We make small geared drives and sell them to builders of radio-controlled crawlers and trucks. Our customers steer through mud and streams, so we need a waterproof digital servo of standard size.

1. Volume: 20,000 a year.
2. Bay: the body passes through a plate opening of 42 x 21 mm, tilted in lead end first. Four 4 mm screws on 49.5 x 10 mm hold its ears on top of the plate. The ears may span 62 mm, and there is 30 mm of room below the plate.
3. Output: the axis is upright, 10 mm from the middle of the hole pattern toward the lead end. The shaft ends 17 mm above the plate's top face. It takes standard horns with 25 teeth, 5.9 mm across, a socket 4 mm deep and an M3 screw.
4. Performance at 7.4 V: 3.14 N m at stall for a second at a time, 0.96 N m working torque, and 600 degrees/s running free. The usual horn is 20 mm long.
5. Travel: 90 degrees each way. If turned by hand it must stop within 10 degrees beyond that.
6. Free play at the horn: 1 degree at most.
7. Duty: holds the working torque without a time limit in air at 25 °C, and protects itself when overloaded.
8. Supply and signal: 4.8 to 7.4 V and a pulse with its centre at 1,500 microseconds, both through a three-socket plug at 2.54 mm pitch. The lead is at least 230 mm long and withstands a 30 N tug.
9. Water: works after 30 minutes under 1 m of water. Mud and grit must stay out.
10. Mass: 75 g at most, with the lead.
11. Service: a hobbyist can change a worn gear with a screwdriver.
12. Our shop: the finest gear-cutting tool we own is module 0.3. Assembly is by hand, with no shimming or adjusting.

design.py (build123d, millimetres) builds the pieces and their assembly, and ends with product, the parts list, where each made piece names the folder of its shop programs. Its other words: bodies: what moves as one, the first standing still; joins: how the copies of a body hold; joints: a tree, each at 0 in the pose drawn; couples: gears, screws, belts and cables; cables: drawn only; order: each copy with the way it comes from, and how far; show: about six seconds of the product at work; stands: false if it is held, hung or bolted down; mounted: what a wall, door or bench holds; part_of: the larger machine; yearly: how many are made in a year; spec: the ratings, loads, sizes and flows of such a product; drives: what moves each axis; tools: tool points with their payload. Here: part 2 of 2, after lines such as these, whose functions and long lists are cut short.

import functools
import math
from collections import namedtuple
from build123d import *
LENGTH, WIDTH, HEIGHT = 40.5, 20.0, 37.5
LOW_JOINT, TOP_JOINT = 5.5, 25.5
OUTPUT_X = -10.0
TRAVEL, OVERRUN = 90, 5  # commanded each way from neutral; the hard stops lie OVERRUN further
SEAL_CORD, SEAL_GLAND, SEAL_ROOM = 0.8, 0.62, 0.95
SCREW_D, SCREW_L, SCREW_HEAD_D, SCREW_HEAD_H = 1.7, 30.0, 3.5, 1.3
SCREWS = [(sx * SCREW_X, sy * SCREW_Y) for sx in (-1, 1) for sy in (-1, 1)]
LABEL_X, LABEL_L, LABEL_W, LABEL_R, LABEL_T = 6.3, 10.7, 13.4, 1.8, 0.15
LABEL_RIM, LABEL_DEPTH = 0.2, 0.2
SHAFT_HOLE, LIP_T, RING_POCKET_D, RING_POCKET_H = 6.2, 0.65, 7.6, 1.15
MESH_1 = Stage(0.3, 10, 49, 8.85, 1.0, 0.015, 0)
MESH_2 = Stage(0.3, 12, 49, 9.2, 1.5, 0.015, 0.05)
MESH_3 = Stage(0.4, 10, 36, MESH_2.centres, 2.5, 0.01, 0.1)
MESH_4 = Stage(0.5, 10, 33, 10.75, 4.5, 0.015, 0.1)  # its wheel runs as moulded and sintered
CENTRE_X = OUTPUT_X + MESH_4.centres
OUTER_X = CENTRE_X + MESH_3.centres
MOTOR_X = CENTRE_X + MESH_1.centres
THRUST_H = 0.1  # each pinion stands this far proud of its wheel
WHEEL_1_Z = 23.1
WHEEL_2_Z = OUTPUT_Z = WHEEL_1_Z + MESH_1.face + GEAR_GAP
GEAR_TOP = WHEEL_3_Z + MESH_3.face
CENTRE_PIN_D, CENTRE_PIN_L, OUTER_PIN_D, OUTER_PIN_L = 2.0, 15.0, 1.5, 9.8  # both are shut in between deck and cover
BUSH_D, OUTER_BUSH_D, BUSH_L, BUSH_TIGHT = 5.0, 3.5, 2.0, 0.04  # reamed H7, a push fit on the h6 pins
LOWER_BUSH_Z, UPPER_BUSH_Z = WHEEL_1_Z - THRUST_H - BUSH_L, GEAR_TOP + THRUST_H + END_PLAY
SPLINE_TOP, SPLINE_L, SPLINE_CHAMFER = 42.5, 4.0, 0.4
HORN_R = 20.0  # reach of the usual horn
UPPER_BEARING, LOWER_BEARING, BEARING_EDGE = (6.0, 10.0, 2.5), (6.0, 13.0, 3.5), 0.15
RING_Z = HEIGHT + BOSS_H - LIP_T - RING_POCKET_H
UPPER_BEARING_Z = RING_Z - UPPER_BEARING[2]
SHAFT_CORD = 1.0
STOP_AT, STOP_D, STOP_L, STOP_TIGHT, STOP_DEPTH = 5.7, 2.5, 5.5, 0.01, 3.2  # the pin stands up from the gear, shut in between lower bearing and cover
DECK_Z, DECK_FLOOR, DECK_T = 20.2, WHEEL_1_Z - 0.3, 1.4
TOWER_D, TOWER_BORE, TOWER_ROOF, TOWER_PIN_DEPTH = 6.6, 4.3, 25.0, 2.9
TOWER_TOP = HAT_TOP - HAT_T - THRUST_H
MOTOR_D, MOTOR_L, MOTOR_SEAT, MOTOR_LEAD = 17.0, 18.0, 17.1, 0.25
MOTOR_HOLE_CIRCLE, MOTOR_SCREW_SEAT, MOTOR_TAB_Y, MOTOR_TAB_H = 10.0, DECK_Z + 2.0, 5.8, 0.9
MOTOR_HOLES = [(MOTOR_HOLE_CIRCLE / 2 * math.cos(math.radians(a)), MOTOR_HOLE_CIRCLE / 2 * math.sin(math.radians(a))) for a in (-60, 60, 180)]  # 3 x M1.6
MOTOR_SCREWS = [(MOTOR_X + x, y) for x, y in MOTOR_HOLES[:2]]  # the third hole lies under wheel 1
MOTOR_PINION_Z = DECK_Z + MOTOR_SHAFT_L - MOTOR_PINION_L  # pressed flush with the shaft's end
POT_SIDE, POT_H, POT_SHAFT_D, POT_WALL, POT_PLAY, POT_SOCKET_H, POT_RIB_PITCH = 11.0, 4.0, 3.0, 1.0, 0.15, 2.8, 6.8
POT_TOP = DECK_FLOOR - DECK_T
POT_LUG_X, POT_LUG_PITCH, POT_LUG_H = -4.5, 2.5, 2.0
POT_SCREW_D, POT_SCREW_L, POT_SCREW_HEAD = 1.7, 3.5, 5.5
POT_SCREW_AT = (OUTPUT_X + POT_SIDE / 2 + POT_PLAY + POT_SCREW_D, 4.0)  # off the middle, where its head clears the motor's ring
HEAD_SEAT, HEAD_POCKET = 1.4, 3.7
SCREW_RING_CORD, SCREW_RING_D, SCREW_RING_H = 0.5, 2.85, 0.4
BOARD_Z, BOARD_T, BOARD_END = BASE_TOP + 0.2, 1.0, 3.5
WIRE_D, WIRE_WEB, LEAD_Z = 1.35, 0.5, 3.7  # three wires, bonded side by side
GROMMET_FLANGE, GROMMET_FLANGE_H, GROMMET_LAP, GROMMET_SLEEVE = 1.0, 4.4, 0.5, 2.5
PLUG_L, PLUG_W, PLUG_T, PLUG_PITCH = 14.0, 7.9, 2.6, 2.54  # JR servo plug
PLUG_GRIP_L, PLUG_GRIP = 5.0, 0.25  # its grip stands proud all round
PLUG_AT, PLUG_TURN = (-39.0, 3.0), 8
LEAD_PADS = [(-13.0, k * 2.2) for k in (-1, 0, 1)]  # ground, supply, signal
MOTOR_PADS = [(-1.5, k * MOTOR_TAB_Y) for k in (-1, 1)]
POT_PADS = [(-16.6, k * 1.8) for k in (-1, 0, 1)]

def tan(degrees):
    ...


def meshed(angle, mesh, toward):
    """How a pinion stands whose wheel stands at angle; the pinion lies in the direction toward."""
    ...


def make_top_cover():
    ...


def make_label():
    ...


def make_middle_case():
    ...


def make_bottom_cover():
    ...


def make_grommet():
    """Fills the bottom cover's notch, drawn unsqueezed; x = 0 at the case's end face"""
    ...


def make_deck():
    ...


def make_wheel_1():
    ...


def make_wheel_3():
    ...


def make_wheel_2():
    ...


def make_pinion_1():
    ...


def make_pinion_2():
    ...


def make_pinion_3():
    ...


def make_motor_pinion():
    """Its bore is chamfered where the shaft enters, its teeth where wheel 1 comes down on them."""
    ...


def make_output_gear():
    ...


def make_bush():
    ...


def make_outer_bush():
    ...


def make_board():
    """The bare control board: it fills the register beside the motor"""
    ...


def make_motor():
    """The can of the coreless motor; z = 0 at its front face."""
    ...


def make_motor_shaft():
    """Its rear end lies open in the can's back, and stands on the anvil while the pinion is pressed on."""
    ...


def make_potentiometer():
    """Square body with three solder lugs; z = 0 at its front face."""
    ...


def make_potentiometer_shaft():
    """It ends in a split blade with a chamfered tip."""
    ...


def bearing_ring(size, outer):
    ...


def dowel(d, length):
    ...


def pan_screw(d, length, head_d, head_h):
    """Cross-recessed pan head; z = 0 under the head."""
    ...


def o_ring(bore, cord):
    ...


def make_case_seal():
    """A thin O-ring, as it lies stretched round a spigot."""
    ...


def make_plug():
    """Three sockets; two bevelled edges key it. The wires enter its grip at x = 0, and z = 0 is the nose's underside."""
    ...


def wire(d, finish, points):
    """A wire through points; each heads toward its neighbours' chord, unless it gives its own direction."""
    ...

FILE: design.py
# The lead's middle wire, from the grommet through two tied loops toward the plug: x, y, z, and the ribbon's roll (0 flat, 90 on edge)
HANK = [(-31, 0.2, 4.2, 25), (-41, 1.6, 4.6, 65), (-52, 3.2, 4.0, 90), (-63.5, 4.8, 3.6, 90), (-77, 4.1, 3.6, 90), (-87, 5.2, 3.6, 90), (-93.6, 8.4, 3.6, 90),
        (-92.6, 12.4, 3.6, 90), (-86, 13.3, 3.6, 90), (-75, 11.0, 3.6, 90), (-63.5, 8.85, 3.6, 90), (-52, 7.9, 4.0, 90), (-41, 8.7, 4.7, 90), (-36.5, 8.2, 4.8, 90),
        (-35, 6.2, 4.8, 90), (-37.5, 4.3, 4.8, 90), (-44, 5.3, 4.7, 90), (-52, 6.5, 4.0, 90), (-63.5, 7.5, 3.6, 90), (-75, 9.6, 3.6, 90), (-86, 11.9, 3.6, 90),
        (-91.5, 11.4, 3.6, 90), (-92.2, 8.9, 3.6, 90), (-86.7, 6.6, 3.6, 90), (-77, 5.5, 3.6, 90), (-63.5, 6.15, 3.6, 90), (-53, 4.8, 3.2, 80), (-46, 3.6, 1.8, 30)]
TIE_X, TIE_D, TIE_TURNS = -63.5, 1.1, 3


def lead_wire(k, finish):
    """One wire of the lead: k = -1 ground, 0 supply, 1 signal."""
    pad, plug = LEAD_PADS[k + 1], Location((*PLUG_AT, PLUG_GRIP + PLUG_T / 2), (0, 0, PLUG_TURN))
    inside = [(*pad, BOARD_Z, (-0.4, 0, -1)), (-LENGTH / 2 + 3.1, k * WIRE_D, LEAD_Z, (-1, 0, 0)), (-LENGTH / 2 - GROMMET_FLANGE - GROMMET_SLEEVE, k * WIRE_D, LEAD_Z, (-1, 0, 0))]
    hank = [(x, y + k * WIRE_D * math.cos(math.radians(roll)), z + k * WIRE_D * math.sin(math.radians(roll))) for x, y, z, roll in HANK]
    end = [(*(plug * Pos(x, k * PLUG_PITCH, 0)).position, (1, tan(PLUG_TURN), 0)) for x in (-1, 1.5)]
    return wire(WIRE_D, finish, inside + hank + end)


def twist_tie():
    turns = [(TIE_X + TIE_D * (k / 8 - TIE_TURNS / 2), 6.8 + 3.9 * math.cos(k * math.pi / 4), 3.6 + 3.05 * math.sin(k * math.pi / 4)) for k in range(8 * TIE_TURNS + 1)]
    return wire(TIE_D, "black plastic", turns + [(TIE_X + 2.6, 10.7, 4.0), (TIE_X + 4.2, 10.3, 3.2)])


def motor_wire(k, finish):
    x, y = MOTOR_PADS[k]
    z = DECK_Z - MOTOR_L - 0.55
    return wire(1.0, finish, [(MOTOR_X - 0.15, y, z, (-1, 0, 0)), (x + 3.6, y, z, (-1, 0, 0)), (x, y, BOARD_Z, (0, 0, 1))])


def pot_wire(k, finish):
    """Lies in a bow, so that the board can be drawn out of the case with its wires on."""
    x, y, z, (pad_x, pad_y), r = OUTPUT_X + POT_LUG_X, (k - 1) * POT_LUG_PITCH, POT_TOP - POT_H - POT_LUG_H + 0.5, POT_PADS[k], 2.6
    bow = [(x + r, y, z, (1, 0, 0)), (x + 2 * r, y, z - r, (0, 0, -1)), (x + r, pad_y, z - 2 * r, (-1, 0, 0)), (pad_x + r, pad_y, z - 2 * r, (-1, 0, 0))]
    return wire(0.7, finish, [(x + 0.15, y, z, (1, 0, 0)), *bow, (pad_x, pad_y, BOARD_Z + BOARD_T, (0, 0, -1))])


TURN_OUTPUT = 180  # at neutral the stop pin lies toward the lead
TURN_3 = meshed(TURN_OUTPUT, MESH_4, 0)
TURN_2 = meshed(TURN_3, MESH_3, 0)
TURN_1 = meshed(TURN_2, MESH_2, 180)
TURN_MOTOR = meshed(TURN_1, MESH_1, 0)
FLIPPED = (180, 0, 0)

if __name__ == "__main__":
    bush, seal = make_bush(), make_case_seal()
    case_screw, motor_screw = pan_screw(SCREW_D, SCREW_L, SCREW_HEAD_D, SCREW_HEAD_H), pan_screw(1.6, 4, 3.2, 1.3)
    screw_ring = o_ring(SCREW_D, SCREW_RING_CORD)
    assembly = Compound(children=[
        Location((0, 0, LOW_JOINT)) * make_middle_case(),  # Middle case-1
        Location((0, 0, TOP_JOINT)) * make_top_cover(),  # Top cover-1
        Location((0, 0, 0)) * make_bottom_cover(),  # Bottom cover-1
        Location((0, 0, DECK_Z)) * make_deck(),  # Gear deck-1
        Location((LABEL_X, 0, HEIGHT - LABEL_DEPTH)) * make_label(),  # Label-1
        Location((OUTPUT_X, 0, OUTPUT_Z), (0, 0, TURN_OUTPUT)) * make_output_gear(),  # Output gear-1
        Location((OUTPUT_X - STOP_AT, 0, GEAR_TOP - STOP_L)) * dowel(STOP_D, STOP_L),  # Stop pin-1
        Location((OUTPUT_X, 0, UPPER_BEARING_Z)) * bearing_ring(UPPER_BEARING, False),  # Upper bearing inner ring-1
        Location((OUTPUT_X, 0, UPPER_BEARING_Z)) * bearing_ring(UPPER_BEARING, True),  # Upper bearing outer ring-1
        Location((OUTPUT_X, 0, OUTPUT_Z)) * bearing_ring(LOWER_BEARING, False),  # Lower bearing inner ring-1
        Location((OUTPUT_X, 0, OUTPUT_Z)) * bearing_ring(LOWER_BEARING, True),  # Lower bearing outer ring-1
        Location((OUTPUT_X, 0, RING_Z + RING_POCKET_H - SHAFT_CORD / 2)) * o_ring(UPPER_BEARING[0] - 0.2, SHAFT_CORD),  # Shaft ring-1
        Location((CENTRE_X, 0, GEAR_TOP), (180, 0, -TURN_3)) * make_wheel_3(),  # Third wheel-1
        Location((CENTRE_X, 0, GEAR_TOP + THRUST_H), (180, 0, -TURN_3)) * make_pinion_3(),  # Third pinion-1
        Location((OUTER_X, 0, WHEEL_2_Z), (0, 0, TURN_2)) * make_wheel_2(),  # Second wheel-1
        Location((OUTER_X, 0, TOWER_TOP), (0, 0, TURN_2)) * make_pinion_2(),  # Second pinion-1
        Location((CENTRE_X, 0, WHEEL_1_Z), (0, 0, TURN_1)) * make_wheel_1(),  # First wheel-1
        Location((CENTRE_X, 0, WHEEL_1_Z - THRUST_H), (0, 0, TURN_1)) * make_pinion_1(),  # First pinion-1
        Location((MOTOR_X, 0, MOTOR_PINION_Z), (0, 0, TURN_MOTOR)) * make_motor_pinion(),  # Motor pinion-1
        Location((CENTRE_X, 0, LOWER_BUSH_Z)) * dowel(CENTRE_PIN_D, CENTRE_PIN_L),  # Centre pin-1
        Location((OUTER_X, 0, TOWER_TOP - TOWER_PIN_DEPTH)) * dowel(OUTER_PIN_D, OUTER_PIN_L),  # Outer pin-1
        Location((CENTRE_X, 0, LOWER_BUSH_Z)) * bush,  # Bush-1
        Location((CENTRE_X, 0, UPPER_BUSH_Z + BUSH_L), FLIPPED) * bush,  # Bush-2
        Location((OUTER_X, 0, UPPER_BUSH_Z + BUSH_L), FLIPPED) * make_outer_bush(),  # Outer bush-1
        Location((MOTOR_X, 0, DECK_Z)) * make_motor(),  # Motor-1
        Location((MOTOR_X, 0, DECK_Z)) * make_motor_shaft(),  # Motor rotor-1
        *[Location((x, y, MOTOR_SCREW_SEAT)) * motor_screw for x, y in MOTOR_SCREWS],  # Motor screw
        Location((OUTPUT_X, 0, POT_TOP)) * make_potentiometer(),  # Potentiometer-1
        Location((OUTPUT_X, 0, POT_TOP)) * make_potentiometer_shaft(),  # Potentiometer shaft-1
        Location((*POT_SCREW_AT, POT_TOP - POT_H), FLIPPED) * pan_screw(POT_SCREW_D, POT_SCREW_L, POT_SCREW_HEAD, 1.2),  # Potentiometer screw-1
        Location((0, 0, BOARD_Z)) * make_board(),  # Control board-1
        Location((-LENGTH / 2, 0, 0)) * make_grommet(),  # Grommet-1
        *[Location((0, 0, z)) * seal for z in (LOW_JOINT + SEAL_GLAND / 2, TOP_JOINT - SEAL_GLAND / 2)],  # Case seal
        *[Location((x, y, HEAD_SEAT + SCREW_RING_H / 2)) * screw_ring for x, y in SCREWS],  # Screw ring
        *[Location((x, y, HEAD_SEAT), FLIPPED) * case_screw for x, y in SCREWS],  # Case screw
        Location((*PLUG_AT, PLUG_GRIP), (0, 0, PLUG_TURN)) * make_plug(),  # Plug-1
    ])

UP, DOWN = [0, 0, 1], [0, 0, -1]
GEAR_STEEL = {"material": "case-hardening steel 16MnCr5", "finish": "steel"}
TEMPERED_STEEL = {"material": "alloy steel 42CrMo4", "finish": "steel"}
SHAFT_STEEL = {"material": "stainless steel 420", "finish": "stainless steel"}  # the one gear that reaches out into the wet
CASE_PLASTIC = {"material": "PA6-GF30", "finish": "#1e1e20 plastic"}
MOTOR = "coreless DC motor 1718, 7.4 V, wound for 26,000 rpm, 21.7 mNm and 8.4 A at stall"
POT = "rotary potentiometer 5 kOhm linear, 11 mm square, 220 degrees, split blade shaft"


def male(d, pitch, length):
    return [{"male": True, "d": d, "pitch": pitch, "from": [0, 0, 0], "to": [0, 0, -length]}]


def spindle(name, body, x):
    return {"name": name, "type": "hinge", "on": "case", "moves": body, "at": [x, 0, OUTPUT_Z], "axis": UP}


def compound(name):
    return {"group": f"{name.lower()} gear", "steps": [{"put": [f"{name} pinion-1"]}, {"put": [f"{name} wheel-1"], "from": UP if name == "Third" else DOWN, "travel": 10}]}


product = {
    "name": "Waterproof digital servo, standard size",
    "yearly": 20000,
    "part_of": "radio-controlled model",
    "pieces": {
        "Top cover": {"folder": "top_cover", **CASE_PLASTIC},
        "Middle case": {"folder": "middle_case", "material": "aluminium 6063-T6", "finish": "#4a60dc anodised aluminium"},
        "Bottom cover": {"folder": "bottom_cover", **CASE_PLASTIC},
        "Gear deck": {"folder": "gear_deck", **CASE_PLASTIC},
        "Label": {"folder": "label", "material": "PET", "finish": "#45b8ec plastic"},
        "Output gear": {"folder": "output_gear", **SHAFT_STEEL},
        "Third wheel": {"folder": "third_wheel", **GEAR_STEEL},
        "Third pinion": {"folder": "third_pinion", **GEAR_STEEL},
        "Second wheel": {"folder": "second_wheel", **GEAR_STEEL},
        "Second pinion": {"folder": "second_pinion", **GEAR_STEEL},
        "First wheel": {"folder": "first_wheel", **TEMPERED_STEEL},
        "First pinion": {"folder": "first_pinion", **GEAR_STEEL},
        "Motor pinion": {"folder": "motor_pinion", **TEMPERED_STEEL},
        "Bush": {"folder": "bush", "material": "brass C360", "finish": "brass"},
        "Outer bush": {"folder": "outer_bush", "material": "brass C360", "finish": "brass"},
        "Grommet": {"folder": "grommet", "material": "rubber NBR", "finish": "black rubber"},
        "Control board": {"folder": "control_board", "material": "FR4", "finish": "green plastic"},
        "Stop pin": {"bought": "hardened and ground dowel pin 2.5 m6 x 5.5", "material": "bearing steel 100Cr6", "finish": "steel"},
        "Centre pin": {"bought": "hardened and ground dowel pin 2 h6 x 15", "material": "bearing steel 100Cr6", "finish": "steel"},
        "Outer pin": {"bought": "hardened and ground needle roller 1.5 x 9.8, DIN 5402", "material": "bearing steel 100Cr6", "finish": "steel"},
        "Upper bearing inner ring": {"bought": "ball bearing MR106 narrow, shielded, 6x10x2.5", "material": "bearing steel 100Cr6", "finish": "steel", "grams": 0.2},
        "Upper bearing outer ring": {"bought": "ball bearing MR106 narrow, shielded, 6x10x2.5", "material": "bearing steel 100Cr6", "finish": "steel", "grams": 0.5},
        "Lower bearing inner ring": {"bought": "ball bearing 686 open, 6x13x3.5, play C3", "material": "bearing steel 100Cr6", "finish": "steel", "grams": 0.6},
        "Lower bearing outer ring": {"bought": "ball bearing 686 open, 6x13x3.5, play C3", "material": "bearing steel 100Cr6", "finish": "steel", "grams": 1.3},
        "Motor": {"bought": MOTOR, "material": "steel", "finish": "nickel", "grams": 16.7,
                  "threads": [{"male": False, "d": 1.6, "pitch": 0.35, "from": [x, y, 0], "to": [x, y, -3]} for x, y in MOTOR_HOLES]},
        "Motor rotor": {"bought": MOTOR, "material": "steel", "finish": "steel", "grams": 0.3},
        "Motor screw": {"bought": "ISO7045 M1.6x4"},
        "Potentiometer": {"bought": POT, "material": "PBT-GF30", "finish": "dark green plastic", "grams": 0.9},
        "Potentiometer shaft": {"bought": POT, "material": "brass C360", "finish": "brass", "grams": 0.6},
        "Potentiometer screw": {"bought": "thread-forming washer-head screw 1.7 x 3.5", "material": "steel", "finish": "zinc steel", "threads": male(POT_SCREW_D, -0.6, POT_SCREW_L)},
        "Case screw": {"bought": "thread-forming pan head screw 1.7 x 30, stainless A2", "material": "stainless steel 304", "finish": "stainless steel", "threads": male(SCREW_D, -0.6, SCREW_L)},
        "Shaft ring": {"bought": "O-ring 5.8 x 1 NBR", "material": "rubber NBR", "finish": "black rubber"},
        "Screw ring": {"bought": "O-ring 1.7 x 0.5 NBR", "material": "rubber NBR", "finish": "black rubber"},
        "Case seal": {"bought": "O-ring 33 x 0.8 NBR", "material": "rubber NBR", "finish": "black rubber"},
        "Plug": {"bought": "JR servo plug, 3 sockets at 2.54 mm, crimped on a 260 mm lead of 22 AWG", "material": "PA6", "finish": "black plastic", "grams": 0.6},
    },
    "bodies": {
        "case": ["Middle case-1"],
        "output": ["Output gear-1", "Stop pin-1", "Upper bearing inner ring-1", "Lower bearing outer ring-1", "Potentiometer shaft-1"],
        "third gear": ["Third wheel-1", "Third pinion-1"],
        "second gear": ["Second wheel-1", "Second pinion-1"],
        "first gear": ["First wheel-1", "First pinion-1"],
        "rotor": ["Motor rotor-1", "Motor pinion-1"],
    },
    # The wheels are keyed by their pinions' stub teeth; bushes, pins and bearings are also shut in between deck and cover.
    "joins": [
        *[[f"{name} pinion-1", f"{name} wheel-1", "press"] for name in ("First", "Second", "Third")],
        ["Motor pinion-1", "Motor rotor-1", "press"],
        ["Stop pin-1", "Output gear-1", "press"],
        ["Lower bearing outer ring-1", "Output gear-1", "press"],
        ["Upper bearing outer ring-1", "Top cover-1", "press"],
        ["Bush-1", "Gear deck-1", "press"], ["Bush-2", "Top cover-1", "press"], ["Outer bush-1", "Top cover-1", "press"],
        ["Outer pin-1", "Gear deck-1", "press"],
        ["Potentiometer-1", "Gear deck-1", "press"],
        ["Label-1", "Top cover-1", "glue"],
    ],
    "joints": [
        {**spindle("output", "output", OUTPUT_X), "range": [-TRAVEL, TRAVEL]},
        spindle("third gear", "third gear", CENTRE_X),
        spindle("second gear", "second gear", OUTER_X),
        spindle("first gear", "first gear", CENTRE_X),
        spindle("rotor", "rotor", MOTOR_X),
    ],
    "couples": [
        {"follows": "third gear", "drive": "output", "ratio": -MESH_4.wheel / MESH_4.pinion, "between": ["Third pinion-1", "Output gear-1"]},
        {"follows": "second gear", "drive": "third gear", "ratio": -MESH_3.wheel / MESH_3.pinion, "between": ["Second pinion-1", "Third wheel-1"]},
        {"follows": "first gear", "drive": "second gear", "ratio": -MESH_2.wheel / MESH_2.pinion, "between": ["First pinion-1", "Second wheel-1"]},
        {"follows": "rotor", "drive": "first gear", "ratio": -MESH_1.wheel / MESH_1.pinion, "between": ["Motor pinion-1", "First wheel-1"]},
    ],
    # Backlash at the horn is about 0.6 degree. At stall the last mesh has 2200 MPa on its flanks and 800 at its roots, and the centre pin 1200 in bending:
    # that is borne for seconds and seldom, as in all servos of this size. At the rated torque it is 1230, 250 and 360.
    # The rated torque is the working load that the horn holds or swings. Held, it takes 1.55 A at most and leaves 2.5 W in the warm 0.88 ohm winding:
    # case 63 C and winding 75 C, at 15 + 5 K/W and 25 C round it. Swung up and down without pause (2.4 A and 0.6 A) it leaves 3.6 W: 79 and 97 C.
    # Driven against friction without pause it would overheat, and the controller cuts back.
    "drives": [{"joint": "output", "by": ["Motor-1", "Motor rotor-1"], "rated": 0.96, "peak": 3.14, "speed": 600, "brake": False}],
    "tools": [{"on": "Output gear-1", "at": [OUTPUT_X, -HORN_R, SPLINE_TOP], "payload_kg": 4.9}],
    "stands": False, "mounted": ["Top cover-1"],  # at work it hangs by its lugs in the model's servo bay
    # Supply: 4.8 to 7.4 V from the receiver, 0.3 A running free and 7.5 A at stall; red and brown wires to J1; orange brings the pulse to U1.
    # 3.3 V, 15 mA: regulator U2 on the board, for the controller U1 and the potentiometer.
    # Motor: bridge Q1 to Q4, through J2 and the red and black wires. The bridge brakes by shorting it; there is no stop button.
    # Its current returns through the shunt R8, which U1 reads: it chops at 7.5 A, also in a reversal, and after 2 s folds back to 2 A, under the
    # 3 A that the plug's contacts bear for good. U1's own temperature sensor cuts back further from 80 C.
    # Potentiometer: J3 and three thin wires; its wiper goes to U1's analogue input. R10 pulls a lost wiper out of range, and U1 then
    # stops the motor; it also clips the pulse to the travel, so that the motor never drives onto the stop lugs.
    # U1 is programmed through TP1 and TP2; its program is left out
    "cables": [
        lead_wire(-1, "#5a3328 plastic"), lead_wire(0, "#e5281b plastic"), lead_wire(1, "#f9a31b plastic"),
        twist_tie(),
        motor_wire(0, "black plastic"), motor_wire(1, "red plastic"),
        pot_wire(0, "black plastic"), pot_wire(1, "white plastic"), pot_wire(2, "red plastic"),
    ],
    # Left out of the steps: thread locker on the motor screws; heat paste round the motor; grease on teeth, pins and shaft ring; the lead is
    # drawn through the grommet, then all wires are soldered to the board, fixed with silicone and varnished, before the base goes on
    "order": [
        compound("First"), compound("Second"), compound("Third"),
        {"group": "motor", "steps": [{"put": ["Motor-1", "Motor rotor-1"]}, {"put": ["Motor pinion-1"], "from": UP, "travel": 6}]},
        {"group": "output", "steps": [
            {"put": ["Output gear-1"]},
            {"put": ["Stop pin-1"], "from": UP, "travel": 16},
            {"put": ["Lower bearing inner ring-1", "Lower bearing outer ring-1"], "from": DOWN, "travel": 8}]},
        {"group": "deck", "steps": [
            {"put": ["Gear deck-1"]},
            {"put": ["Bush-1"], "from": UP, "travel": 10},
            {"put": ["Outer pin-1"], "from": UP, "travel": 6},
            {"put": ["@motor"], "from": DOWN, "travel": 12},
            {"put": ["Motor screw-1", "Motor screw-2"], "from": UP, "travel": 16},
            {"put": ["Potentiometer-1", "Potentiometer shaft-1"], "from": DOWN, "travel": 30},
            {"put": ["Potentiometer screw-1"], "from": DOWN, "travel": 22}]},
        {"group": "cover", "steps": [
            {"put": ["Top cover-1"]},
            {"put": ["Bush-2", "Outer bush-1"], "from": DOWN, "travel": 14},
            {"put": ["Shaft ring-1"], "from": DOWN, "travel": 14},
            {"put": ["Upper bearing inner ring-1", "Upper bearing outer ring-1"], "from": DOWN, "travel": 14}]},
        {"put": ["Middle case-1"]},
        {"put": ["@deck"], "from": UP, "travel": 26},
        {"put": ["Centre pin-1"], "from": UP, "travel": 16},
        {"put": ["@first gear"], "from": UP, "travel": 16},
        {"put": ["@output"], "from": UP, "travel": 14},
        {"put": ["@second gear"], "from": UP, "travel": 14},
        {"put": ["@third gear"], "from": UP, "travel": 18},
        {"put": ["Case seal-2"], "from": UP, "travel": 20},
        {"put": ["@cover"], "from": UP, "travel": 20},
        {"put": ["Control board-1"], "from": DOWN, "travel": 8},
        {"group": "base", "steps": [
            {"put": ["Bottom cover-1"]},
            {"put": ["Grommet-1"], "from": UP, "travel": 8},
            {"put": ["Case seal-1"], "from": UP, "travel": 4}]},
        {"put": ["@base"], "from": DOWN, "travel": 8},
        {"put": [f"Screw ring-{n}" for n in range(1, 5)], "from": DOWN, "travel": 4},
        {"put": [f"Case screw-{n}" for n in range(1, 5)], "from": DOWN, "travel": 33},
        {"put": ["Label-1"], "from": UP, "travel": 8},
        {"put": ["Plug-1"], "from": [-1, 0, 0], "travel": 10},  # it comes crimped on the lead
    ],
    "show": [
        {"move": {"output": TRAVEL}, "seconds": 1.2},
        {"move": {"output": -TRAVEL}, "seconds": 2.0},
        {"move": {"output": 30}, "seconds": 1.2},
        {"move": {"output": -30}, "seconds": 0.8},
        {"move": {"output": 0}, "seconds": 0.8},
    ],
    "spec": {"grams": 67, "volts": 7.4, "mates": [["Output gear-1", "M3"]],
             "loads": [{"joint": "output", "newton_metres": 3.14}, {"on": "Output gear-1", "newtons": 157, "way": [1, 0, 0], "at": [OUTPUT_X, 0, SPLINE_TOP - SPLINE_L / 2]}]},
}
